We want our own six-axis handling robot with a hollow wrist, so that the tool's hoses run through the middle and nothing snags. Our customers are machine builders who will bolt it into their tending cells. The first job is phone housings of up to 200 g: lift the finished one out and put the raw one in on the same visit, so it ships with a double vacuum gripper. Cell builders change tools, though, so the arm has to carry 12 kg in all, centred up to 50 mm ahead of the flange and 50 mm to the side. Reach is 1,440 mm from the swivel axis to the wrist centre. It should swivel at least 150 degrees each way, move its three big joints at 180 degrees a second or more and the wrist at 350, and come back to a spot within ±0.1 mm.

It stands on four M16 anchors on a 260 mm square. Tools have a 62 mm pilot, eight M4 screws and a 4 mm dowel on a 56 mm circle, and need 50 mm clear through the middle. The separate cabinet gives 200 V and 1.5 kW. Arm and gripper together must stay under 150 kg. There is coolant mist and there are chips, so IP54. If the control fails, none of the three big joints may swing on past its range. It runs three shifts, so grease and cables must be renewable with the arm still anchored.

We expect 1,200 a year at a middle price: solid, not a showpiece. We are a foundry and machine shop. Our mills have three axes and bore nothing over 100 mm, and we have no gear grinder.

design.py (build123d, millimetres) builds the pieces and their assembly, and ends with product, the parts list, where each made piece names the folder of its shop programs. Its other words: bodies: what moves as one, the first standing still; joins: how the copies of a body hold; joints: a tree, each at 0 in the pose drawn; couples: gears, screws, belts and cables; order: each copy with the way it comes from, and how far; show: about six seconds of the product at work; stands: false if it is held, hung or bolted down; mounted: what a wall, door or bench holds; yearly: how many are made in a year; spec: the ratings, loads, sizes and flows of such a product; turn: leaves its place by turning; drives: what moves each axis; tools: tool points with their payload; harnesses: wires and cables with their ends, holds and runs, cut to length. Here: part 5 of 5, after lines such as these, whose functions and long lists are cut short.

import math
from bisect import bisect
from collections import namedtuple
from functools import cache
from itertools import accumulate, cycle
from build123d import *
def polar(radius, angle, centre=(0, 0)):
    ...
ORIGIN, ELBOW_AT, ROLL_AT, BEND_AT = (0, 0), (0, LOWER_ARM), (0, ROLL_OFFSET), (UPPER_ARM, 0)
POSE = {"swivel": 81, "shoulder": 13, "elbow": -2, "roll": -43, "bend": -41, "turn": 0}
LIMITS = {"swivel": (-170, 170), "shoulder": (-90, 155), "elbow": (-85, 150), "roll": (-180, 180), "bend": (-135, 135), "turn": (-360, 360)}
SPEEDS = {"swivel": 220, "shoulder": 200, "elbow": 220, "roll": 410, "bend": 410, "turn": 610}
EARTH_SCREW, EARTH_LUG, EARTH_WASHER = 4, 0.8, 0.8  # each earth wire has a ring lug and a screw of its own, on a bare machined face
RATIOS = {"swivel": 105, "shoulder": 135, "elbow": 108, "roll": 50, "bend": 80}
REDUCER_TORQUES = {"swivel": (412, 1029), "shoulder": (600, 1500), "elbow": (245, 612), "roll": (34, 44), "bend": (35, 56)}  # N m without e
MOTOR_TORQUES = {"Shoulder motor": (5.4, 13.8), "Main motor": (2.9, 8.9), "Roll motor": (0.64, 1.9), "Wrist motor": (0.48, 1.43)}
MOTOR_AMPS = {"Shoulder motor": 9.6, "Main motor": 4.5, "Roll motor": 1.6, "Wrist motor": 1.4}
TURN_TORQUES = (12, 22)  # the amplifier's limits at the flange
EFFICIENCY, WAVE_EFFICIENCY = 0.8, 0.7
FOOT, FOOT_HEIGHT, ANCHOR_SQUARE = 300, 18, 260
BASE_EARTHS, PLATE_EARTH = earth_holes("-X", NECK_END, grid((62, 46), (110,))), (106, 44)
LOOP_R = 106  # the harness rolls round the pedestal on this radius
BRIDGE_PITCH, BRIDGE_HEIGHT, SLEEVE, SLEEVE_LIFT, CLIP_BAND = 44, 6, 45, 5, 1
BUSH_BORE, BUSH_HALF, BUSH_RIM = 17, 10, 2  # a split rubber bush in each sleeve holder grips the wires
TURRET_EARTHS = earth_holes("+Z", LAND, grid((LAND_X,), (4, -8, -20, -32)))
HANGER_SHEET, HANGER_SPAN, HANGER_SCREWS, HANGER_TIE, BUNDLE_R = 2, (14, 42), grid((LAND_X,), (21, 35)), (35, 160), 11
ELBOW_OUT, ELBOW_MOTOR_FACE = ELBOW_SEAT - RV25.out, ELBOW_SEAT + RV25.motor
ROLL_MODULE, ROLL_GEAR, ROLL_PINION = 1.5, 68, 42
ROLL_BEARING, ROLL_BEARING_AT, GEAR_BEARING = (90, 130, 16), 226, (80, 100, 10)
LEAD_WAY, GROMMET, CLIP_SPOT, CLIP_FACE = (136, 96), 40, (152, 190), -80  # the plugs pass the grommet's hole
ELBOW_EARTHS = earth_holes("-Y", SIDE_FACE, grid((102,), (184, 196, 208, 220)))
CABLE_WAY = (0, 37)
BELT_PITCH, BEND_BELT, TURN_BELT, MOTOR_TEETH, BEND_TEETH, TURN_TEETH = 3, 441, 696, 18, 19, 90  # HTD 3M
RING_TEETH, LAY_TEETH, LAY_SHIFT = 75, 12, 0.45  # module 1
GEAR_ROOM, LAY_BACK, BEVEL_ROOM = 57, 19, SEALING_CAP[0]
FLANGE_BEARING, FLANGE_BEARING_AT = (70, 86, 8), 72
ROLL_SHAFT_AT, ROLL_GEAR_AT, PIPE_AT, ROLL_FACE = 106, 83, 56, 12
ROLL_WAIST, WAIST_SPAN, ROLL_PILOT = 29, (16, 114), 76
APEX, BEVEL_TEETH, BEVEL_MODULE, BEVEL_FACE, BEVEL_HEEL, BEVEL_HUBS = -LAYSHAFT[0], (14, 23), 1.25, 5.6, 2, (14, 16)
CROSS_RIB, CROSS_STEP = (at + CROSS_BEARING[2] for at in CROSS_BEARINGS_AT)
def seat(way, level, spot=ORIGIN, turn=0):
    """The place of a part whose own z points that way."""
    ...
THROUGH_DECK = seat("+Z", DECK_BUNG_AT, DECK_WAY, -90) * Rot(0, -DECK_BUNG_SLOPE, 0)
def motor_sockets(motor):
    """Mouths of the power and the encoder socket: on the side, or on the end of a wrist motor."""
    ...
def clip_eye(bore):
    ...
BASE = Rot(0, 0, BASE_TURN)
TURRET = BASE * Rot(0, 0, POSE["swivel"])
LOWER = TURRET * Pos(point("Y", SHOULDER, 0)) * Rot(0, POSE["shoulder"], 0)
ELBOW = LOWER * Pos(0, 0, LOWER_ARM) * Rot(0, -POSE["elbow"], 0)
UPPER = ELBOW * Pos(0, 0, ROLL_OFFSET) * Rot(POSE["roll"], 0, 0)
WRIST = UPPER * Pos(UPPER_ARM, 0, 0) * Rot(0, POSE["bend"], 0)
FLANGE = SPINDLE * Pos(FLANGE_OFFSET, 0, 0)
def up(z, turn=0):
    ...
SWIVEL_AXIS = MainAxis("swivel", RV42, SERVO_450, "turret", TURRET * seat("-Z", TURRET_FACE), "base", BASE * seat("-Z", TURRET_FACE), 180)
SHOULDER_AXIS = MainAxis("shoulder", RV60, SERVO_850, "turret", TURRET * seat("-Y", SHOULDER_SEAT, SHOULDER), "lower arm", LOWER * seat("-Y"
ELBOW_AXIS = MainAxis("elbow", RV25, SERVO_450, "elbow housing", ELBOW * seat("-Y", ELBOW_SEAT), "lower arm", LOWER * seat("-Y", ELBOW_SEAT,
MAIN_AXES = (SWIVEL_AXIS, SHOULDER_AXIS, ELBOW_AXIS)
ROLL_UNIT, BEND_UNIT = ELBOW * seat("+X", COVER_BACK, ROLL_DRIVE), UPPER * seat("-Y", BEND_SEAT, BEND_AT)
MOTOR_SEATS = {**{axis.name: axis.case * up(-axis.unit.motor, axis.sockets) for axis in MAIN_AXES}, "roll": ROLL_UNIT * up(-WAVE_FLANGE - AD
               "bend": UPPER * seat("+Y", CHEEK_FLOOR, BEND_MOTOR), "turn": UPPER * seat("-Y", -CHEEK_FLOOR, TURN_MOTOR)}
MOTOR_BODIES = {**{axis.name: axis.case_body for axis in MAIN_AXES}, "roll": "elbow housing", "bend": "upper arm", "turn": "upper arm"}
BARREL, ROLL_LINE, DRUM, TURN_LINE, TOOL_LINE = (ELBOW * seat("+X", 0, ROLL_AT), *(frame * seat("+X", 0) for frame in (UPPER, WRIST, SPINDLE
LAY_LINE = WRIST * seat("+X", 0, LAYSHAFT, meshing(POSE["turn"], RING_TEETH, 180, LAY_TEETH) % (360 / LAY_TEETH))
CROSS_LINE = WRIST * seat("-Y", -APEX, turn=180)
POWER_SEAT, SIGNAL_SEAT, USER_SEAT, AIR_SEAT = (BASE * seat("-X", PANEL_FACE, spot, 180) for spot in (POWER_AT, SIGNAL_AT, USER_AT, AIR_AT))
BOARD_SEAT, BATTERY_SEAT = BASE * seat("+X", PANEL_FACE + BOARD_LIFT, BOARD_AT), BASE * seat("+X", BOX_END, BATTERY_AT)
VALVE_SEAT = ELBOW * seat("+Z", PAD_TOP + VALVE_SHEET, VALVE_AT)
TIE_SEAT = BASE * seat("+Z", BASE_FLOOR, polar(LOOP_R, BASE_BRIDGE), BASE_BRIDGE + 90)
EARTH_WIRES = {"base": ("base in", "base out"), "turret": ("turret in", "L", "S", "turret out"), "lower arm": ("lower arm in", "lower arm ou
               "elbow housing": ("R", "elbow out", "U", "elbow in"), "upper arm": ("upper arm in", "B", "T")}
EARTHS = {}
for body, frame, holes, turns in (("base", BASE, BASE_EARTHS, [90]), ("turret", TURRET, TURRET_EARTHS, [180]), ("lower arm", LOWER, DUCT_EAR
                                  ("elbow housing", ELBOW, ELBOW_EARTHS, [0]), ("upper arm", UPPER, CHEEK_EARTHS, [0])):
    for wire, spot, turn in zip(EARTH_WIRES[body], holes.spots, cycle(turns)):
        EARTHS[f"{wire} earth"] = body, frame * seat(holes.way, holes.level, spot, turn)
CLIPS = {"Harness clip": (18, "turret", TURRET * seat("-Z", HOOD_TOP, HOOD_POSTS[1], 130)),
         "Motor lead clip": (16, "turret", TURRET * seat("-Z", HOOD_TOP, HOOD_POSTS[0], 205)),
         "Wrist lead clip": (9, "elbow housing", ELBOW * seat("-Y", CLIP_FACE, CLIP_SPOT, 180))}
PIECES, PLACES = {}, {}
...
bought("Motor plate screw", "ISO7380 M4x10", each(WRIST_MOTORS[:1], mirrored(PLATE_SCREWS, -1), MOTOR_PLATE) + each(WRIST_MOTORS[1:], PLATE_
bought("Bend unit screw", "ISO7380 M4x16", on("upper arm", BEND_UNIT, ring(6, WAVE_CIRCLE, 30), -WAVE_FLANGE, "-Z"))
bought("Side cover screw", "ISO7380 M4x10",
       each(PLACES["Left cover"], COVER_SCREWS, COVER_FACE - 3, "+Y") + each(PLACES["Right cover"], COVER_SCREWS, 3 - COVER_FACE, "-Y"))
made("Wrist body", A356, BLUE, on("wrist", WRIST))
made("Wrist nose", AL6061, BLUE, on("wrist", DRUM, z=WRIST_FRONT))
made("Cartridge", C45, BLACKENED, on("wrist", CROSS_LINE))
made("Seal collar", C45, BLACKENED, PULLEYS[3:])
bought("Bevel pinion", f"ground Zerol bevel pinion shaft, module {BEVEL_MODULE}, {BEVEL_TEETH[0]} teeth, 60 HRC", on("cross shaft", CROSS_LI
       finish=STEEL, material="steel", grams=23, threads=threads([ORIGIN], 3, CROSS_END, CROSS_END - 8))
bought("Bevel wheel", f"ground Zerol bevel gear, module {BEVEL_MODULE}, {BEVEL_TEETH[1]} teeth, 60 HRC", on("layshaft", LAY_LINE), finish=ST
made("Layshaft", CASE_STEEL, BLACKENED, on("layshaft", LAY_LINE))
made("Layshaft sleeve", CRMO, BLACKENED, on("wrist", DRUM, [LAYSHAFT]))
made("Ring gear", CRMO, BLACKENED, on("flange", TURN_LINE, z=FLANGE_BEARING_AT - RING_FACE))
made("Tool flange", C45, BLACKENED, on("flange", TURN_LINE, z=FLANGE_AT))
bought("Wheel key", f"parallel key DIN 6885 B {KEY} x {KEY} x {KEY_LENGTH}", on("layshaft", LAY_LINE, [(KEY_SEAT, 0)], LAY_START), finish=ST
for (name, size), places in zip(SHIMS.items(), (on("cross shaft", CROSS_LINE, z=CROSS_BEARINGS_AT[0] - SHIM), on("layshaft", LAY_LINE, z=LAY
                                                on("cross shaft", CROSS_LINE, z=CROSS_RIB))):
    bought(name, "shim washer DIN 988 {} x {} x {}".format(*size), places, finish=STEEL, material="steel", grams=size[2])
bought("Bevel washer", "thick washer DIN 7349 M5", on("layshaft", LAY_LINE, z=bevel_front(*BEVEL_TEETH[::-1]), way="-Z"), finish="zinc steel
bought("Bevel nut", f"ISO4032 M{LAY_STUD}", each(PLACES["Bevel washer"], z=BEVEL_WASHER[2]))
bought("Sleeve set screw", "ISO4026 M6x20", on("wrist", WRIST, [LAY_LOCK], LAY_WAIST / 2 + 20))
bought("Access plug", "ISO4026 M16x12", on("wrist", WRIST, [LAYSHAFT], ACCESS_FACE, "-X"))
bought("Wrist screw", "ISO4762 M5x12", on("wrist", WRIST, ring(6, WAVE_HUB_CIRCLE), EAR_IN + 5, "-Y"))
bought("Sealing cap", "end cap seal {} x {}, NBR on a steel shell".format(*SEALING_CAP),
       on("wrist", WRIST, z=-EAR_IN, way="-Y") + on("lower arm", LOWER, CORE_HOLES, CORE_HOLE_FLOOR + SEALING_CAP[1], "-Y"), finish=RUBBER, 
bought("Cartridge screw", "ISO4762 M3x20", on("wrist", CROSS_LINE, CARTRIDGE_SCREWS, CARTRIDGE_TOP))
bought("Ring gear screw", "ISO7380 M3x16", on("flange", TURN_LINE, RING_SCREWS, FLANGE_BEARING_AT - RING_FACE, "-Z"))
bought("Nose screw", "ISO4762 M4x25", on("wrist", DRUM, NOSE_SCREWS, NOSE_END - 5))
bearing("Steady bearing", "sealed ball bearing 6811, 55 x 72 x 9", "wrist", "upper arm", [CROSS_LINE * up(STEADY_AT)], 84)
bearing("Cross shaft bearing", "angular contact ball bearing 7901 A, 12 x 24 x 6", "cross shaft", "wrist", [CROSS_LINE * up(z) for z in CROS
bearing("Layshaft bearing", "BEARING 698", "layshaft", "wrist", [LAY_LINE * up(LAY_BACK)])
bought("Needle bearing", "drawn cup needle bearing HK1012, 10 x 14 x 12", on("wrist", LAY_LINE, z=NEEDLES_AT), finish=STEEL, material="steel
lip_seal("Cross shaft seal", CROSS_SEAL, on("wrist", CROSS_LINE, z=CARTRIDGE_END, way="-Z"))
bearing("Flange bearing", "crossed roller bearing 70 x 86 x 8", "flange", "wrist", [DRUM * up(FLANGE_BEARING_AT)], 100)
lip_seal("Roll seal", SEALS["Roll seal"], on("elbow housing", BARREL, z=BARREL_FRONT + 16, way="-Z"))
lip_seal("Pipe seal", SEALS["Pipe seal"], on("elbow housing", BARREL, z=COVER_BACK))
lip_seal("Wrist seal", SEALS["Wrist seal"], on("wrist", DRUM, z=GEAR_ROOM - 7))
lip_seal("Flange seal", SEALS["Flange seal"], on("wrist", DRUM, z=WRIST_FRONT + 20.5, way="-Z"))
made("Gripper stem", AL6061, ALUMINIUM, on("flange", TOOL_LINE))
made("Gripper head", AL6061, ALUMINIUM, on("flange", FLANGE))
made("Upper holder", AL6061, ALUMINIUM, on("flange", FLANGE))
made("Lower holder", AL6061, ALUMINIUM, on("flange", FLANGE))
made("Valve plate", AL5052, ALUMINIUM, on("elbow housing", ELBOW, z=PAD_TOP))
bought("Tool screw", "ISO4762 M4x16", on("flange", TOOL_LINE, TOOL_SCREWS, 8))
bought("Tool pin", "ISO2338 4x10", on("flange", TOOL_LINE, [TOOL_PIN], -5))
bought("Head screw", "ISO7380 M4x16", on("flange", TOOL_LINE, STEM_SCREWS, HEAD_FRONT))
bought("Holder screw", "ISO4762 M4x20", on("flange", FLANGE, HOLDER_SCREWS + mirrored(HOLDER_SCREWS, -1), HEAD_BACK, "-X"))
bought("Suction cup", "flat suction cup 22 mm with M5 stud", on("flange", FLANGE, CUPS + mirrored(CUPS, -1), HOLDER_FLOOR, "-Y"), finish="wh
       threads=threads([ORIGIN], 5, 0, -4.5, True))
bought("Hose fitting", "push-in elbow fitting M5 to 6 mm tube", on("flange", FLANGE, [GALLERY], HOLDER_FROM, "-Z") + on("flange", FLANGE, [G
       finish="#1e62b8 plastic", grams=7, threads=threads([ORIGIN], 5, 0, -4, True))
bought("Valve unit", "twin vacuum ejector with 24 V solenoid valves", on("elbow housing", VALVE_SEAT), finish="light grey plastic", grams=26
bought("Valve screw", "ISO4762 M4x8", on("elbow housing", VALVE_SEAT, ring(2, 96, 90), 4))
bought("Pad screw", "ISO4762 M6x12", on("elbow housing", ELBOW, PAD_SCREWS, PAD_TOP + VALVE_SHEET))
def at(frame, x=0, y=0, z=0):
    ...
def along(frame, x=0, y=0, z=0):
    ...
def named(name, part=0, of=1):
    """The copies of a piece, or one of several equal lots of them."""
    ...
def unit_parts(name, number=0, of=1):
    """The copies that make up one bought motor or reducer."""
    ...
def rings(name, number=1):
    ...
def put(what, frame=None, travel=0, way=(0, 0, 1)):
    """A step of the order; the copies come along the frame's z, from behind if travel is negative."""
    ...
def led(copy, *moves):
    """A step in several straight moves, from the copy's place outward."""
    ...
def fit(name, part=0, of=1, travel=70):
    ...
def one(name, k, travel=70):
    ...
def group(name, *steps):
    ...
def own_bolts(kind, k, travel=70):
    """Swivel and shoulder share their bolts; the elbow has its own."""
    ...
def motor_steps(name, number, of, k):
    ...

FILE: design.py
def reducer_steps(k):
    joint, name = MAIN_AXES[k].name, f"{MAIN_AXES[k].name.title()} reducer"
    return [group(f"{joint} reducer", put(unit_parts(name)), fit(f"{name} O-ring", travel=-70)), put(f"@{joint} reducer", MAIN_AXES[k].case, 120), own_bolts("case", k)]


def stop_steps(name, *pins):
    return [one(f"{name} {part}", k, 90) for k in pins for part in ("pin", "sleeve")]


def sleeve_holder_steps(*holders):
    return [one(name, k, 60) for k in holders for name in ("Sleeve holder", "Sleeve holder screw")]


def cover_steps(k, name, side):
    return [*[put(copy, UPPER, 20, (0, side, 0)) for copy in (f"Cover gasket-{k + 1}", f"{name} cover-1")], fit("Side cover screw", k, 2)]


def wrist_motor_steps(k, joint):
    return [group(f"{joint} motor", put(unit_parts("Wrist motor", k, 2)), put(f"Motor plate-{k + 1}", MOTOR_SEATS[joint], 70),
                  fit("Wrist motor screw", k, 2), fit("Motor pulley", k, 2)),
            put(f"@{joint} motor", MOTOR_SEATS[joint], 140), fit("Motor plate screw", k, 2), put(f"{joint.title()} belt-1", MOTOR_SEATS[joint], 30),
            *[fit(name, lot, 4) for lot in (k, k + 2) for name in ("Pulley disc", "Pulley screw")]]


def earth_steps(*bodies):
    return [one("Earth screw", k, 60) for k, (body, _) in enumerate(EARTHS.values()) if body in bodies]


def wave_parts(name):
    return [f"{name} {part}-1" for part in ("circular spline", "flexspline", "wave generator")]


SWIVEL_STEPS, SHOULDER_STEPS, ELBOW_STEPS = map(reducer_steps, range(3))
# The robot lies on a turning stand until the swivel's hub bolts are in from below. Each group of gears is greased with its vent plug out
ORDER = [
    put("Base-1"), fit("Tie mount", travel=180), fit("Tie mount screw", travel=180), fit("Drain plug"), fit("Swivel seal"),
    SWIVEL_STEPS[0], group("turret", put("Turret-1"), *SWIVEL_STEPS[1:], *stop_steps("Stop", 0), fit("Stop buffer")),
    put("@turret", BASE, 80), fit("Swivel hub bolt", travel=160), *motor_steps("Main motor", 0, 2, 0),
    one("Grease nipple", 4, 220), *SHOULDER_STEPS, *motor_steps("Shoulder motor", 0, 1, 1),
    group("lower arm", put("Lower arm-1"), *stop_steps("Shoulder stop", 0), *stop_steps("Elbow stop", 0, 1), *[one("Sealing cap", k) for k in (1, 2, 3)],
          *sleeve_holder_steps(0, 1), one("Grease nipple", 0), one("Grease nipple", 1)),
    put("@lower arm", SHOULDER_AXIS.case, 150), fit("Shoulder hub washer"), fit("Shoulder hub bolt"), fit("Shoulder cap"), fit("Cap screw", 0, 2),
    group("roll shaft", put("Roll shaft-1"), led("Roll grommet-1", (UPPER, 9, (-1, 0, 0)), (UPPER, 40, (0, 0, 1))),
          put(rings("Roll bearing"), BARREL, 60), fit("Seal sleeve"), fit("Upper arm dowel")),
    group("retainer", put("Roll retainer-1"), fit("Roll seal")),
    group("roll motor", put(unit_parts("Roll motor")), fit("Roll wave generator"), fit("Generator washer"), fit("Generator screw")),
    group("roll drive", put("Gear cover-1"), fit("Pipe seal", travel=-30), one("Grease nipple", 2), one("Vent plug", 3), put(wave_parts("Roll")[:2], BARREL, -60),
          fit("Roll pinion"), fit("Roll pinion screw"), fit("Motor adapter", travel=-40), fit("Adapter screw"),
          put("@roll motor", BARREL, -60), fit("Roll motor screw", travel=130)),
    ELBOW_STEPS[0],
    group("elbow", put("Elbow housing-1"), put("@roll shaft", BARREL, 160), put("@retainer", BARREL, 50), fit("Retainer screw"), one("Grease nipple", 5),
          put(rings("Gear bearing"), BARREL, -60), fit("Roll gear", travel=-60), fit("Guide pipe", travel=-60), fit("Roll gear screw"), fit("Gear cover pin"),
          put("@roll drive", BARREL, -180), fit("Roll eccentric"), fit("Eccentric screw"), fit("Gear cover screw"), *ELBOW_STEPS[1:]),
    put("@elbow", ELBOW_AXIS.case, -120), fit("Elbow hub washer", travel=90), fit("Elbow hub bolt", travel=90), fit("Elbow cap"), fit("Cap screw", 1, 2),
    *motor_steps("Main motor", 1, 2, 2),
    put("Upper arm-1", ROLL_LINE, 40), fit("Upper arm washer", travel=40), fit("Upper arm bolt", travel=40), *earth_steps("upper arm"),
    group("wrist body", put("Wrist body-1"), fit("Wrist seal"), one("Grease nipple", 3)), put("@wrist body", DRUM, 130),
    put(wave_parts("Bend"), BEND_UNIT, -60), fit("Bend unit screw"), fit("Wrist screw", travel=130), one("Sealing cap", 0),
    group("layshaft", put("Layshaft sleeve-1"), fit("Needle bearing"), put(rings("Layshaft bearing"), DRUM, -30), fit("Layshaft"), fit("Wheel shim", travel=-30),
          put("Wheel key-1", LAY_LINE, 20, (1, 0, 0))),
    put("@layshaft", DRUM, 80),
    group("flange", put("Tool flange-1"), put(rings("Flange bearing"), DRUM, -40), fit("Ring gear", travel=-40), fit("Ring gear screw"), fit("Tool pin")),
    put("@flange", DRUM, 50), group("nose", put("Wrist nose-1"), fit("Flange seal")), put("@nose", DRUM, 50), fit("Nose screw"), fit("Sleeve set screw"),
    led("Bevel wheel-1", (WRIST, 19, (-1, 0, 0)), (WRIST, 70, (0, -1, 0))), fit("Bevel washer"), fit("Bevel nut"), fit("Access plug"),
    group("cartridge", put("Cartridge-1"), put(rings("Steady bearing"), CROSS_LINE, -30), put(rings("Cross shaft bearing"), CROSS_LINE, -30), fit("Pinion shim", travel=-20),
          fit("Bevel pinion", travel=-40), fit("Bearing spacer"), put(rings("Cross shaft bearing", 2), CROSS_LINE, 30), fit("Cross shaft seal", travel=-20)),
    put("@cartridge", CROSS_LINE, 50), fit("Cartridge screw"),
    group("turn pulley", put("Turn pulley-1"), fit("Seal collar", travel=-20)), put("@turn pulley", CROSS_LINE, 40), fit("Bend pulley"),
    fit("Valve plate"), fit("Pad screw"), fit("Valve unit"), fit("Valve screw"),
    *[fit(name, k, 2) for k in (0, 1) for name in ("Sleeve bracket", "Bracket screw")],
    *sleeve_holder_steps(2, 3), fit("Hood post"), *earth_steps("base", "turret", "lower arm", "elbow housing"), fit("Wrist lead clip"), fit("Clip screw"),
    # The arm's harness comes whole and tested, and is renewed the same way, with the turret on. Its plugs are fed in at the open neck and up through the
    # empty slot; the swivel loop, wrapped on the bench between its two ties, follows as one bight. What grips and seals the harness is split, and comes after it.
    fit("Loop hanger"), fit("Hanger screw"), put("Deck bung-1", TURRET, 50), fit("Harness clip", travel=-30), fit("Motor lead clip", travel=-30),
    *[one("Cable bush", k, 25) for k in range(4)], put("Spout bung-1", PLACES["Spout bung"][0][1], 70), fit("Grommet", travel=90),
    put("Connector box-1", BASE, 40, (-1, 0, 0)), fit("Box screw", travel=110), fit("Breather"),
    *wrist_motor_steps(0, "bend"), *wrist_motor_steps(1, "turn"),
    fit("Gripper stem"), fit("Tool screw", travel=100),
    *[group(f"holder {k + 1}", put(f"{name} holder-1"), fit("Suction cup", k, 2)) for k, name in enumerate(("Upper", "Lower"))],
    group("gripper", put("Gripper head-1"), put("@holder 1", TOOL_LINE, 30), put("@holder 2", TOOL_LINE, 100), fit("Holder screw")),
    put("@gripper", TOOL_LINE, 30), fit("Head screw", travel=110),
    *[led(copy, (place, 5, (0, 0, 1)), (FLANGE, 60, (1, 0, 0))) for copy, (_, place) in zip(named("Hose fitting"), PLACES["Hose fitting"])],
    group("connector plate", put("Connector plate-1"), fit("Board standoff", travel=-20), fit("Backup board"), fit("Board screw"), fit("Battery"), fit("Battery saddle"),
          fit("Battery screw"), fit("Power socket"), fit("Panel socket"), fit("Socket screw"), fit("Plate earth screw"), fit("User socket"),
          fit("User socket screw"), fit("Air inlet"), fit("Union nut")),
    put("@connector plate", POWER_SEAT, 40), fit("Panel screw"),
    group("hood", put("Hood skirt-1"), fit("Hood top")), put("@hood", BASE, 80), fit("Hood screw"),

    put("Harness cover-1", LOWER, 40, (0, -1, 0)), fit("Harness cover screw"), put("Elbow cover-1", ELBOW, 90, (0, -1, 0)), fit("Elbow cover screw"),
    *cover_steps(0, "Left", 1), *cover_steps(1, "Right", -1), fit("Power plug"), fit("Cable plug"),
]
# Liquid gasket seals the reducers' hub faces, hub caps, gear cover, roll retainer, wrist nose, cartridge, elbow cover, connector box and plate, the flanges of
# the strain wave units, motor adapter and roll motor, and the gap between upper arm and roll shaft, round the cable way and the bolts. Screws in
# turning parts and in holes that open into grease go in with sealing thread locker. Neither is a piece or a join here
JOINS = [
    ["Hood top-1", "Hood skirt-1", "weld"],  # stitched by MIG from inside
    *[[f"{a}-1", f"{b}-1", "press"] for a, b in (
        ("Roll seal", "Roll retainer"), ("Pipe seal", "Gear cover"), ("Wrist seal", "Wrist body"), ("Flange seal", "Wrist nose"), ("Sealing cap", "Wrist body"),
        ("Grommet", "Elbow housing"), ("Roll grommet", "Roll shaft"), ("Tool pin", "Tool flange"), ("Steady bearing inner ring", "Cartridge"),
        ("Gear bearing inner ring", "Roll gear"), ("Swivel seal", "Base"), ("Deck bung", "Turret"), ("Cross shaft seal", "Cartridge"), ("Seal collar", "Turn pulley"),
        ("Needle bearing", "Layshaft sleeve"), ("Layshaft bearing outer ring", "Layshaft sleeve"), ("Gear cover pin", "Elbow housing"), ("Upper arm dowel", "Roll shaft"))],
    *[[cap, "Lower arm-1", "press"] for cap in named("Sealing cap")[1:]],
    *[[holder, bush, "clamp"] for holder, bush in zip(named("Sleeve holder"), named("Cable bush"))],
    *[[copy, f"{host}-1", "press"] for name, host in (("Board standoff", "Connector plate"), ("Cross shaft bearing outer ring", "Cartridge")) for copy in named(name)],
    # Warm aluminium lets go of a press fit. These rings are bonded with retaining compound, which cures with the shaft in both its bearings and so aligns them.
    ["Steady bearing outer ring-1", "Upper arm-1", "glue"], ["Gear bearing outer ring-1", "Elbow housing-1", "glue"],
    *[[f"{name} pin-{k}", other, "press"]
      for name, k, host in (("Stop", 1, "Turret"), ("Shoulder stop", 1, "Lower arm"), ("Elbow stop", 1, "Lower arm"), ("Elbow stop", 2, "Lower arm"))
      for other in (f"{host}-1", f"{name} sleeve-{k}")],
    ["Stop pin-1", "Turret-1", "glue"], ["Shoulder stop pin-1", "Lower arm-1", "glue"],  # the long pins are pressed in with retaining compound
    ["Battery saddle-1", "Battery-1", "clamp"],
]


def hinge(name, parent, child, frame, way=1):
    limits = {"range": [limit - POSE[name] for limit in LIMITS[name]]} if name in LIMITS else {}
    return {"name": name, "type": "hinge", "on": parent, "moves": child, "at": at(frame), "axis": along(frame, z=way), **limits}


JOINTS = [
    hinge("swivel", "base", "turret", SWIVEL_AXIS.case, -1), hinge("shoulder", "turret", "lower arm", SHOULDER_AXIS.case, -1),
    hinge("elbow", "lower arm", "elbow housing", ELBOW_AXIS.case), hinge("roll", "elbow housing", "upper arm", BARREL * up(ROLL_BEARING_AT + 8)),
    hinge("bend", "upper arm", "wrist", WRIST * seat("+Y", 0)), hinge("turn", "wrist", "flange", DRUM * up(FLANGE_BEARING_AT + 4)),
    *[hinge(f"{joint} rotor", body, f"{joint} rotor", MOTOR_SEATS[joint]) for joint, body in MOTOR_BODIES.items()],
    hinge("roll pinion", "elbow housing", "roll pinion", ROLL_UNIT), hinge("bend input", "upper arm", "bend input", BEND_UNIT, -1),
    hinge("layshaft", "wrist", "layshaft", LAY_LINE * up(LAY_BACK)), hinge("cross shaft", "wrist", "cross shaft", CROSS_LINE * up(CROSS_RIB)),
]
COUPLES = [
    {"follows": "swivel rotor", "drive": "swivel", "ratio": RATIOS["swivel"], "between": ["Swivel reducer input gear-1", "Swivel reducer crank-1"], "unit": True},
    {"follows": "shoulder rotor", "drive": "shoulder", "ratio": -RATIOS["shoulder"], "between": ["Shoulder reducer input gear-1", "Shoulder reducer crank-1"], "unit": True},
    {"follows": "elbow rotor", "drive": "elbow", "ratio": -RATIOS["elbow"], "between": ["Elbow reducer input gear-1", "Elbow reducer crank-1"], "unit": True},
    {"follows": "roll pinion", "drive": "roll", "ratio": -ROLL_GEAR / ROLL_PINION, "between": ["Roll pinion-1", "Roll gear-1"]},
    {"follows": "roll rotor", "drive": "roll pinion", "ratio": -RATIOS["roll"], "between": ["Roll wave generator-1", "Roll flexspline-1"], "unit": True},
    {"follows": "bend input", "drive": "bend", "ratio": -RATIOS["bend"], "between": ["Bend wave generator-1", "Bend flexspline-1"], "unit": True},
    {"follows": "bend rotor", "drive": "bend input", "between": ["Motor pulley-1", "Bend pulley-1"], "belt": "Bend belt-1"},
    {"follows": "layshaft", "drive": "turn", "ratio": -RING_TEETH / LAY_TEETH, "between": ["Layshaft-1", "Ring gear-1"]},
    {"follows": "cross shaft", "drive": "layshaft", "ratio": -BEVEL_TEETH[1] / BEVEL_TEETH[0], "between": ["Bevel pinion-1", "Bevel wheel-1"]},
    {"follows": "turn rotor", "drive": "cross shaft", "between": ["Motor pulley-2", "Turn pulley-1"], "belt": "Turn belt-1"},
]


def drive(joint, motor, number, ratio, limits, efficiency=EFFICIENCY, **more):
    """Motor torque times ratio and efficiency, or what the gearing bears where that is less."""
    rated, peak = (math.floor(min(torque * ratio * efficiency, limit)) for torque, limit in zip(MOTOR_TORQUES[motor], limits))
    return {"joint": joint, "by": [f"{motor} stator-{number}", f"{motor} rotor-{number}"], "rated": rated, "peak": peak, "speed": SPEEDS[joint], "brake": True, **more}


# At full speed the three large motors turn at 3,850 to 4,500 rpm, the small ones at 5,200 to 5,800.
ROLL_STAGE, TURN_RATIO = ROLL_GEAR / ROLL_PINION, TURN_TEETH / MOTOR_TEETH * BEVEL_TEETH[1] / BEVEL_TEETH[0] * RING_TEETH / LAY_TEETH
DRIVES = [
    *[drive(joint, motor, number, RATIOS[joint], REDUCER_TORQUES[joint])
      for joint, motor, number in (("swivel", "Main motor", 1), ("shoulder", "Shoulder motor", 1), ("elbow", "Main motor", 2))],
    drive("roll", "Roll motor", 1, RATIOS["roll"] * ROLL_STAGE, [torque * ROLL_STAGE for torque in REDUCER_TORQUES["roll"]], WAVE_EFFICIENCY),
    drive("bend", "Wrist motor", 1, RATIOS["bend"] * BEND_TEETH / MOTOR_TEETH, REDUCER_TORQUES["bend"], WAVE_EFFICIENCY),
    drive("turn", "Wrist motor", 2, TURN_RATIO, TURN_TORQUES, **{"with": "bend"}),
]
# ---------------------------------------------------------------- wiring

# The cabinet, with its six servo amplifiers, brake relays and stop circuit, is left out. A stop opens the amplifiers' contactors and the brake supply.
# 200 V three-phase from each amplifier: shoulder 9.6 A (25 peak) on the power socket's 40 A poles, 1 to 3; swivel and elbow 4.5 A (14), roll 1.6 A (5.8),
# bend and turn 1.4 A (4.5) on its 16 A poles, 4 to 18.
# Earth from the two terminals of the power socket's leading earth contact to the connector plate and to the base, and on from link to link.
# Each motor's earth comes from the link that carries it, and no lug or screw takes more than one wire.
# 24 V from the brake relays: 0.4 A for each of the six brakes, on poles 19 to 24; each two share a return, 25 to 27.
# 5 V, 0.15 A and a serial pair from each amplifier to its encoder, in a screened cable. Signal socket. The screen has a pole of its own in every plug, and is
# earthed in the cabinet.
# 3.6 V, 0.2 mA from the battery, through the backup board, to the six encoders.
# 24 V, 0.2 A from the cabinet's I/O: 17 user lines and earth to the valve unit. User socket. Air at 5 bar in an 8 mm hose.


def led_by(frame, *points):
    return [at(frame, *p) for p in points]


def end(copy, by, frame, **more):
    """A plug or terminal whose mouth is the frame's origin, and which comes out along its z."""
    out = along(frame, z=1)
    return {"on": copy, "by": by, "at": at(frame), "out": out, "row": list(Vector(out).cross(Vector(more["exit"]))) if "exit" in more else along(frame, x=1), **more}


def hold(frame, spot, way, **by):
    return {**by, "at": at(frame, *spot), "along": along(frame, *way)}


def lug(screw, frame):
    """A ring lug under an earth screw."""
    return {"on": screw, "by": f"ring M{EARTH_SCREW}", "at": at(frame, z=-EARTH_LUG), "out": along(frame, x=1), "row": along(frame, z=1)}


def earth_wire(start, to, size):
    return ["PE", start, to, f"{size} flex green-yellow", 0]


ENCODER_CORES = (("5V", "red", 0.15), ("GND", "black", 0.15), ("DATA+", "blue", 0.02), ("DATA-", "white", 0.02), ("SCREEN", "grey", 0))


def encoder_cable(axis, start, start_pins, to, to_pins):
    """start_pins, to_pins: how many pins of that plug come before this cable's."""
    return {"kind": "4x0.14 screened robot cable with drain wire", "d": 3.6, "from": start, "to": to,
            "cores": [[f"{axis}_{net}", str(start_pins + pin), str(to_pins + pin), colour, amps] for pin, (net, colour, amps) in enumerate(ENCODER_CORES, 1)]}


def circling(radius, z, *angles):
    return [(*polar(radius, angle), z) for angle in angles]


Feed = namedtuple("Feed", "letter motor number plug encoder_plug wire exit")
FEEDS = {
    "shoulder": Feed("L", "Shoulder motor", 1, "M23 6", "M12 8", "AWG14", along(TURRET, z=-1)),
    "swivel": Feed("S", "Main motor", 1, "M17 7", "M12 8", "AWG18", along(TURRET, z=-1)),
    "elbow": Feed("U", "Main motor", 2, "M17 7", "M12 8", "AWG18", along(ELBOW, x=1)),
    "roll": Feed("R", "Roll motor", 1, "M17 7", "M12 8", "AWG22", along(ELBOW, x=1)),
    "bend": Feed("B", "Wrist motor", 1, "Nano-Fit 2x3", "JST PHD 2x4", "AWG24", along(UPPER, x=-1)),
    "turn": Feed("T", "Wrist motor", 2, "Nano-Fit 2x3", "JST PHD 2x4", "AWG24", along(UPPER, x=-1)),
}
# The poles of U, V, W, earth, brake and brake return. The leading earth contact, bonded to the shell, is the third of an M23 insert and the last of an M17.
MOTOR_POLES = {"M23 6": (1, 2, 6, 3, 4, 5), "M17 7": (1, 2, 3, 7, 4, 5), "Nano-Fit 2x3": (1, 2, 3, 4, 5, 6)}
HOSE, SLEEVING, CUFF = 8, f"grey sleeve {SLEEVE - 1}", BUSH_HALF + 1
BRAKE_POLE, RETURN_POLE, EARTH_POLE, USER_EARTH, WRIST_EARTH = 19, 25, 28, 12, "wrist power.12"
ARM_ENDS = {
    "power": end("Connector plate-1", "heavy-duty 29", POWER_SEAT * seat("-Z", -14), drawn="Power socket-1", amps=16),
    "signal": end("Connector plate-1", "heavy-duty 42", SIGNAL_SEAT * seat("-Z", -14), drawn="Panel socket-1", amps=10),
    "user": end("Connector plate-1", "M23 19", USER_SEAT * seat("-Z", -12), drawn="User socket-1"),
    "air": end("Air inlet-1", "fitting", AIR_SEAT * seat("-Z", -18)),
    "plate earth": lug("Plate earth screw-1", PLACES["Plate earth screw"][0][1] * up(0, 90)),
    "backup": {"board": "Backup board-1", "ref": "J3"},
    "valves": end("Valve unit-1", "M23 19", VALVE_SEAT * seat("+Y", 42, (0, 23)), exit=along(ELBOW, x=-1)),
    "valve air": end("Valve unit-1", "fitting", VALVE_SEAT * seat("-X", -18, (32, 16))),
}
ARM_WIRES = [[f"USER{k}", f"user.{pin}", f"valves.{pin}", "AWG26 flex white", 0.2] for k in range(1, 18) for pin in [k + (k >= USER_EARTH)]]
ARM_WIRES += [earth_wire(f"user.{USER_EARTH}", f"valves.{USER_EARTH}", "AWG22"), earth_wire(f"power.{EARTH_POLE + 1}", "plate earth.1", "AWG14"),
              earth_wire(f"power.{EARTH_POLE}", "base in earth.1", "AWG14"), earth_wire("base out earth.1", "turret in earth.1", "AWG14"),
              earth_wire("turret out earth.1", "lower arm in earth.1", "AWG16"), earth_wire("lower arm out earth.1", "elbow in earth.1", "AWG16"),
              earth_wire("elbow out earth.1", WRIST_EARTH, "AWG20")]
ARM_CABLES = [{"kind": "PU hose", "d": HOSE, "from": "air", "to": "valve air"}]
# The wrist motors have a lead of their own. It is wound on the roll shaft on the bench, and plugged in under the elbow cover.
WRIST_ENDS, WRIST_WIRES, WRIST_CABLES = {}, [earth_wire(WRIST_EARTH, "upper arm in earth.1", "AWG20")], []
for name, screw, (body, frame) in zip(EARTHS, named("Earth screw"), PLACES["Earth screw"]):
    (WRIST_ENDS if body == "upper arm" else ARM_ENDS)[name] = lug(screw, frame)
for name, plug, z in (("wrist power", "Nano-Fit 2x6", 165), ("wrist signal", "DF11 2x7", 156)):
    for ends, way, other in ((ARM_ENDS, -1, "Wrist lead"), (WRIST_ENDS, 1, "Arm")):
        ends[name] = {"body": "elbow housing", "by": plug, "at": at(ELBOW, 148, -127, z), "out": along(ELBOW, x=way), "row": along(ELBOW, y=1), "mates": f"{other}.{name}"}
for k, (joint, feed) in enumerate(FEEDS.items()):
    axis, in_wrist = feed.letter, feed.motor == "Wrist motor"
    motor, encoder, cores, before = f"{axis} motor", f"{axis} encoder", len(ENCODER_CORES), feed.number - 1
    for name, part, plug, socket in zip((motor, encoder), ("brake", "encoder"), (feed.plug, feed.encoder_plug), motor_sockets(MOTORS[feed.motor])):
        (WRIST_ENDS if in_wrist else ARM_ENDS)[name] = end(f"{feed.motor} {part}-{feed.number}", plug, MOTOR_SEATS[joint] * socket,
                                                           fitted_in_place=in_wrist, keyed="lead length", exit=feed.exit)
    u, v, w, earth, brake, brake_return = MOTOR_POLES[feed.plug]
    (WRIST_WIRES if in_wrist else ARM_WIRES).append(earth_wire(f"{axis} earth.1", f"{motor}.{earth}", feed.wire))
    power = [*[(f"{axis}_{phase}", f"power.{3 * k + pole}", pin, f"{feed.wire} flex {colour}", MOTOR_AMPS[feed.motor])
               for pole, pin, phase, colour in zip((1, 2, 3), (u, v, w), "UVW", ("red", "white", "blue"))],
             (f"{axis}_BRAKE", f"power.{BRAKE_POLE + k}", brake, "AWG24 flex brown", 0.4),
             (f"BRAKE_RETURN_{k // 2 + 1}", f"power.{RETURN_POLE + k // 2}", brake_return, "AWG24 flex black", 0.4)]
    backup = [(net, f"backup.{2 * list(POSE).index(joint) + pin}", cores + pin, f"AWG28 flex {colour}", 0.001)
              for pin, net, colour in ((1, f"BAT_{axis}", "orange"), (2, "0V", "black"))]
    first = before * (cores + len(backup))
    for wires, start, to, link in ((power, before * len(power), motor, "wrist power"), (backup, first + cores, encoder, "wrist signal")):
        for pole, (net, source, pin, wire, amps) in enumerate(wires, start + 1):
            ARM_WIRES.append([net, source, f"{link}.{pole}" if in_wrist else f"{to}.{pin}", wire, amps])
            WRIST_WIRES += [[net, f"{link}.{pole}", f"{to}.{pin}", wire, amps]] * in_wrist
    if in_wrist:
        ARM_CABLES.append(encoder_cable(axis, "signal", cores * k, "wrist signal", first))
        WRIST_CABLES.append(encoder_cable(axis, "wrist signal", first, encoder, 0))
    else:
        ARM_CABLES.append(encoder_cable(axis, "signal", cores * k, encoder, 0))


def clipped(name, way):
    bore, _, frame = CLIPS[name]
    x, z = clip_eye(bore)
    return hold(frame, (x, 0, z), (0, way, 0), by=f"{name}-1")


def covered(cover, *via):
    return {"via": list(via), "cover": cover}

ARM_HOLDS = {
    "box": hold(BASE, (-186, -24, 84), (0.25, -1, -0.25)),
    "floor": hold(TIE_SEAT, (0, 0, BRIDGE_HEIGHT + BUNDLE_R), (1, 0, 0), tie="Tie mount-1"),
    "ceiling": hold(TURRET, (-LOOP_R, *HANGER_TIE), (0, -1, 0), tie="Loop hanger-1", after="Loop hanger-1"),
    "slot": hold(TURRET * THROUGH_DECK, (0, 0, 0), (1, 0, 0), by="Deck bung-1"),
    "deck": hold(TURRET * THROUGH_DECK, (30, 0, 0), (1, 0, 0)),
    "left post": clipped("Motor lead clip", 1),
    "right post": clipped("Harness clip", -1),
    "shoulder": hold(TURRET, (20, 165, 340), (0.6, 0.2, 1)),
    "window": hold(ELBOW, (116, -130, 149), (1, 0.45, 0.4)),
    "grommet": hold(ELBOW, (LEAD_WAY[0], ELBOW_MOTOR_FACE, LEAD_WAY[1]), (0, 1, 0), by="Grommet-1"),
}
# At each end of the two outside loops a bush grips the wires, and the holder clamps the sleeve's thin cuff on the bush.
for (name, way), copy, (_, frame) in zip({"duct foot": -1, "duct head": 1, "outlet": 1, "inlet": 1}.items(), named("Cable bush"), PLACES["Cable bush"]):
    ARM_HOLDS[name] = hold(frame, (0, 0, 0), (0, 0, 1), by=copy)
    ARM_HOLDS[f"{name} cuff"] = hold(frame, (0, 0, way * CUFF), (0, 0, 1))
for grip in ARM_HOLDS.values():
    if "by" in grip:
        grip["after"] = grip["by"]
WRIST_HOLDS = {
    "plugs": hold(ELBOW, (182, -104, 156), (0, 1, 0)),
    "bar": clipped("Wrist lead clip", -1),
    "shaft": hold(UPPER, (ROLL_SHAFT_AT + WAIST_SPAN[1] + 2, *CABLE_WAY), (1, 0, 0), by="Roll grommet-1"),
    "motor room": hold(UPPER, (312, 4, 41), (1, 0.3, 0.2)),
    "cheek": hold(UPPER, (368, 64, 36), (0, 1, 0)),
}
COIL = [(132 + 2.5 * k, *polar(46, 130 - 42 * k, ROLL_AT)) for k in range(19)]  # winds and unwinds round the roll shaft
ARM_RUNS = [
    # The service loop: the connector plate comes 150 mm off its box with everything plugged in.
    ["power", 150, *led_by(BASE, (-205, 62, 80)), "box"],
    ["signal", 100, *led_by(BASE, (-220, 16, 74), (-196, 6, 86)), "box"],
    ["user", 125, *led_by(BASE, (-228, -14, 112), (-204, 8, 104)), "box"],
    ["air", 195, *led_by(BASE, (-200, -12, 28), (-194, 30, 50), (-194, 16, 88)), "box"],
    ["backup", 175, *led_by(BASE, (-222, -50, 70), (-208, -6, 72)), "box"],
    *[[name, 170, *led_by(BASE, (-176, y, 40), (-186, y - 32, 50)), "box"] for name, (y, _) in zip(("base in earth", "base out earth"), BASE_EARTHS.spots)],
    ["power", 60, "plate earth"],
    covered("sleeve", "box", 230, *led_by(BASE, (-158, -64, 62), (-118, -40, 38), (-112, 10, 35)), "floor"),
    covered("spiral", "floor", 795, *led_by(BASE, *circling(LOOP_R, 34, 106, 72, 38), *circling(LOOP_R, 50, 11), *circling(LOOP_R, 96, 1), *circling(LOOP_R, 142, 11),
                                            *circling(LOOP_R, HANGER_TIE[1], 38, 72, 106, 140, 175, 210)), "ceiling"),
    covered("sleeve", "ceiling", 64, "slot", 30, "deck"),
    *[["deck", 145 + y, *led_by(TURRET, (-128, -58, 232), (-162, y - 18, 216)), f"{name} earth"] for name, (_, y) in zip(EARTH_WIRES["turret"], TURRET_EARTHS.spots)],
    covered("conduit 7", "deck", 175, *led_by(TURRET, (-100, -54, 242), (-84, -24, 272)), "S motor"),
    covered("sleeve", "deck", 205, *led_by(TURRET, (-100, -56, 242), (-76, -30, 290)), "S encoder"),
    covered("conduit 12", "deck", 400, *led_by(TURRET, (-128, -68, 240), (-165, -44, 244), (-150, 30, 246)), "left post", 210, *led_by(TURRET, (-70, 140, 262)), "shoulder"),
    covered("conduit 10", "shoulder", 109, "L motor"),
    covered("sleeve", "shoulder", 130, "L encoder"),
    covered("sleeve", "deck", 92, "right post", 101, "outlet"),
    *[[name, CUFF, f"{name} cuff"] for name in ("outlet", "duct foot", "duct head", "inlet")],
    covered(SLEEVING, "outlet cuff", 520, *led_by(TURRET, (55, -162, 300), (95, -176, 400), (108, -174, 540)), "duct foot cuff"),
    covered("sleeve", "duct foot", 150, "duct head"),
    ["duct foot", 76, "lower arm in earth"],
    ["duct head", 76, "lower arm out earth"],
    covered(SLEEVING, "duct head cuff", 408, *led_by(LOWER, (-62, -185, 487), (-35, -215, 572), (24, -212, 658)), "inlet cuff"),
    covered("sleeve", "inlet", 50, "window"),
    ["window", 165, *led_by(ELBOW, (140, -108, 147), (146, -70, 128), (138, -34, 102)), "grommet"],
    covered("conduit 7", "grommet", 195, *led_by(ELBOW, (112, 80, 96)), "U motor"),
    covered("sleeve", "grommet", 225, *led_by(ELBOW, (112, 95, 90)), "U encoder"),
    covered("conduit 7", "grommet", 215, *led_by(ELBOW, (105, 48, 98), (40, 38, 112)), "R motor"),
    covered("sleeve", "grommet", 250, *led_by(ELBOW, (105, 44, 94), (-20, 26, 108)), "R encoder"),
    covered("sleeve", "grommet", 355, *led_by(ELBOW, (116, 72, 120), (72, 92, 210), (76, 84, 290)), "valves"),
    ["grommet", 380, *led_by(ELBOW, (116, 76, 120), (56, 92, 210), (66, 52, 296)), "valve air"],
    *[["window", z - 108, *led_by(ELBOW, (136, -132, 174), (136, -120, z - 4)), f"{name} earth"] for name, (_, z) in zip(EARTH_WIRES["elbow housing"], ELBOW_EARTHS.spots)],
    ["window", 32, "wrist power"],
    ["window", 30, "wrist signal"],
]
WRIST_RUNS = [
    *[[name, 40, "plugs"] for name in ("wrist power", "wrist signal")],
    covered("sleeve", "plugs", 70, *led_by(ELBOW, (165, -87, 158)), "bar", 740, *led_by(ELBOW, *COIL), *led_by(UPPER, (200, -6, 39)), "shaft"),
    ["shaft", 91, *led_by(UPPER, (282, *CABLE_WAY)), "motor room"],
    ["motor room", 90, *led_by(UPPER, (346, 24, 40), (356, 46, 37)), "cheek"],
    *[["cheek", length, f"{name} earth"] for name, length in zip(EARTH_WIRES["upper arm"], (38, 30, 28))],
    *[["motor room", 102, *led_by(UPPER, (345, 22, 50), (353, 47, 50)), name] for name in ("T motor", "T encoder")],
    *[covered("tape", "motor room", 250, *led_by(UPPER, (348, 24, 39), (381, 50, 34), (414, 24, 44), (420, -36, 52)), name) for name in ("B motor", "B encoder")],
]
HARNESSES = [
    {"name": "Arm", "after": "Clip screw-1", "ends": ARM_ENDS, "holds": ARM_HOLDS, "runs": ARM_RUNS, "wires": ARM_WIRES, "cables": ARM_CABLES},
    {"name": "Wrist lead", "after": "Roll shaft-1", "ends": WRIST_ENDS, "holds": WRIST_HOLDS, "runs": WRIST_RUNS, "wires": WRIST_WIRES, "cables": WRIST_CABLES},
    {"name": "Battery lead", "after": "Battery-1",
     "ends": {"pack": end("Battery-1", "lead", BATTERY_SEAT * seat("+Z", 19, (-18, 0))), "board": {"board": "Backup board-1", "ref": "J1", "keyed": "either socket serves"}},
     "runs": [["pack", 60, "board"]], "wires": [["CELL1", "pack.1", "board.1", "AWG26 red", 0.001], ["0V", "pack.2", "board.2", "AWG26 black", 0.001]]},
    {"name": "Vacuum hoses",
     "ends": {**{f"ejector {k}": end("Valve unit-1", "fitting", VALVE_SEAT * seat("-X", -18, (y, 16))) for k, y in ((1, -10), (2, 10))},
              **{f"holder {k}": end(f"Hose fitting-{k}", "fitting", place * seat("-X", -18, (0, 14))) for k, (_, place) in enumerate(PLACES["Hose fitting"], 1)}},
     "holds": {"pair": hold(ELBOW, (70, 0, 306), (-1, 0, 0)), "stem": hold(FLANGE, (60, 0, 0), (1, 0, 0))},
     "runs": [*[[f"ejector {k}", 71, "pair"] for k in (1, 2)], *[["stem", 72, f"holder {k}"] for k in (1, 2)],
              ["pair", 1040, *led_by(ELBOW, (-5, 0, 295), (-22, 0, 235), (56, 0, 200)), *led_by(UPPER, (270, 0, -5), (340, 0, -25), (425, 0, -50), (500, 0, -52), (570, 0, -38)),
               *led_by(WRIST, (50, 0, 0), (100, 0, 0)), "stem"]],
     "cables": [{"kind": "light blue PU hose", "d": 6, "from": f"ejector {k}", "to": f"holder {k}"} for k in (1, 2)]},
    *[{"name": f"{name} cable", "runs": [["plug", length, "cabinet"]], "cables": [{"kind": f"black {name.lower()} cable", "d": d, "from": "plug", "to": "cabinet"}],
       "ends": {"plug": end(inside["drawn"], inside["by"], frame * up(27 + 66), drawn=plug, amps=inside["amps"]),
                "cabinet": {"by": "open", "at": at(BASE, x, 232, d / 2 + 1), "out": along(BASE, -1, -0.8)}}}
      for name, inside, plug, d, frame, x, length in (("Power", ARM_ENDS["power"], "Power plug-1", 16, POWER_SEAT, -366, 245),
                                                      ("Encoder", ARM_ENDS["signal"], "Cable plug-1", 12, SIGNAL_SEAT, -390, 285))],
]

BODIES = {body: [] for body in ["base", *(joint["moves"] for joint in JOINTS)]}
for name, places in PLACES.items():
    for copy, (body, _) in zip(named(name), places):
        BODIES[body].append(copy)

product = {
    "name": "Six-axis handling robot, 12 kg, with double vacuum gripper",
    "yearly": 1200,
    "pieces": PIECES,
    "bodies": BODIES,
    "joins": JOINS,
    "joints": JOINTS,
    "couples": COUPLES,
    "drives": DRIVES,
    "tools": [{"on": "Tool flange-1", "at": at(FLANGE), "payload_kg": 12}],
    "harnesses": HARNESSES,
    "order": ORDER,
    "show": [
        {"move": {"shoulder": -22, "elbow": 14, "bend": 25, "turn": 180}, "seconds": 1.2},
        {"move": {"swivel": -110, "roll": 137, "bend": 90}, "seconds": 1.4},
        {"move": {"shoulder": 32, "elbow": -8, "roll": 47, "bend": -12, "turn": -180}, "seconds": 1.3},
        {"move": {"shoulder": -15, "elbow": 20}, "seconds": 0.8},
        {"move": dict.fromkeys(POSE, 0), "seconds": 1.5},
    ],
    "stands": False,  # four M16 anchors hold it, inside a fence with an interlocked gate
    "mounted": ["Base-1"],
    "spec": {
        "grams": 131500, "volts": 200, "watts": 1500, "ip": 54,
        "mates": [["Tool flange-1", "PCD 56"], ["Base-1", f"holes {ANCHOR_SQUARE}"]],
        "loads": [{"on": "Tool flange-1", "newtons": 118, "way": [0, 0, -1], "at": at(FLANGE, z=28)}],
        "flows": [{"of": "air", "bar": 0.8, "in": at(fitting, -15, 0, 14), "out": at(cup, z=4), "bore": 1.5}
                  for (_, fitting), (_, cup) in zip(PLACES["Hose fitting"], PLACES["Suction cup"][1:3])],
    },
}
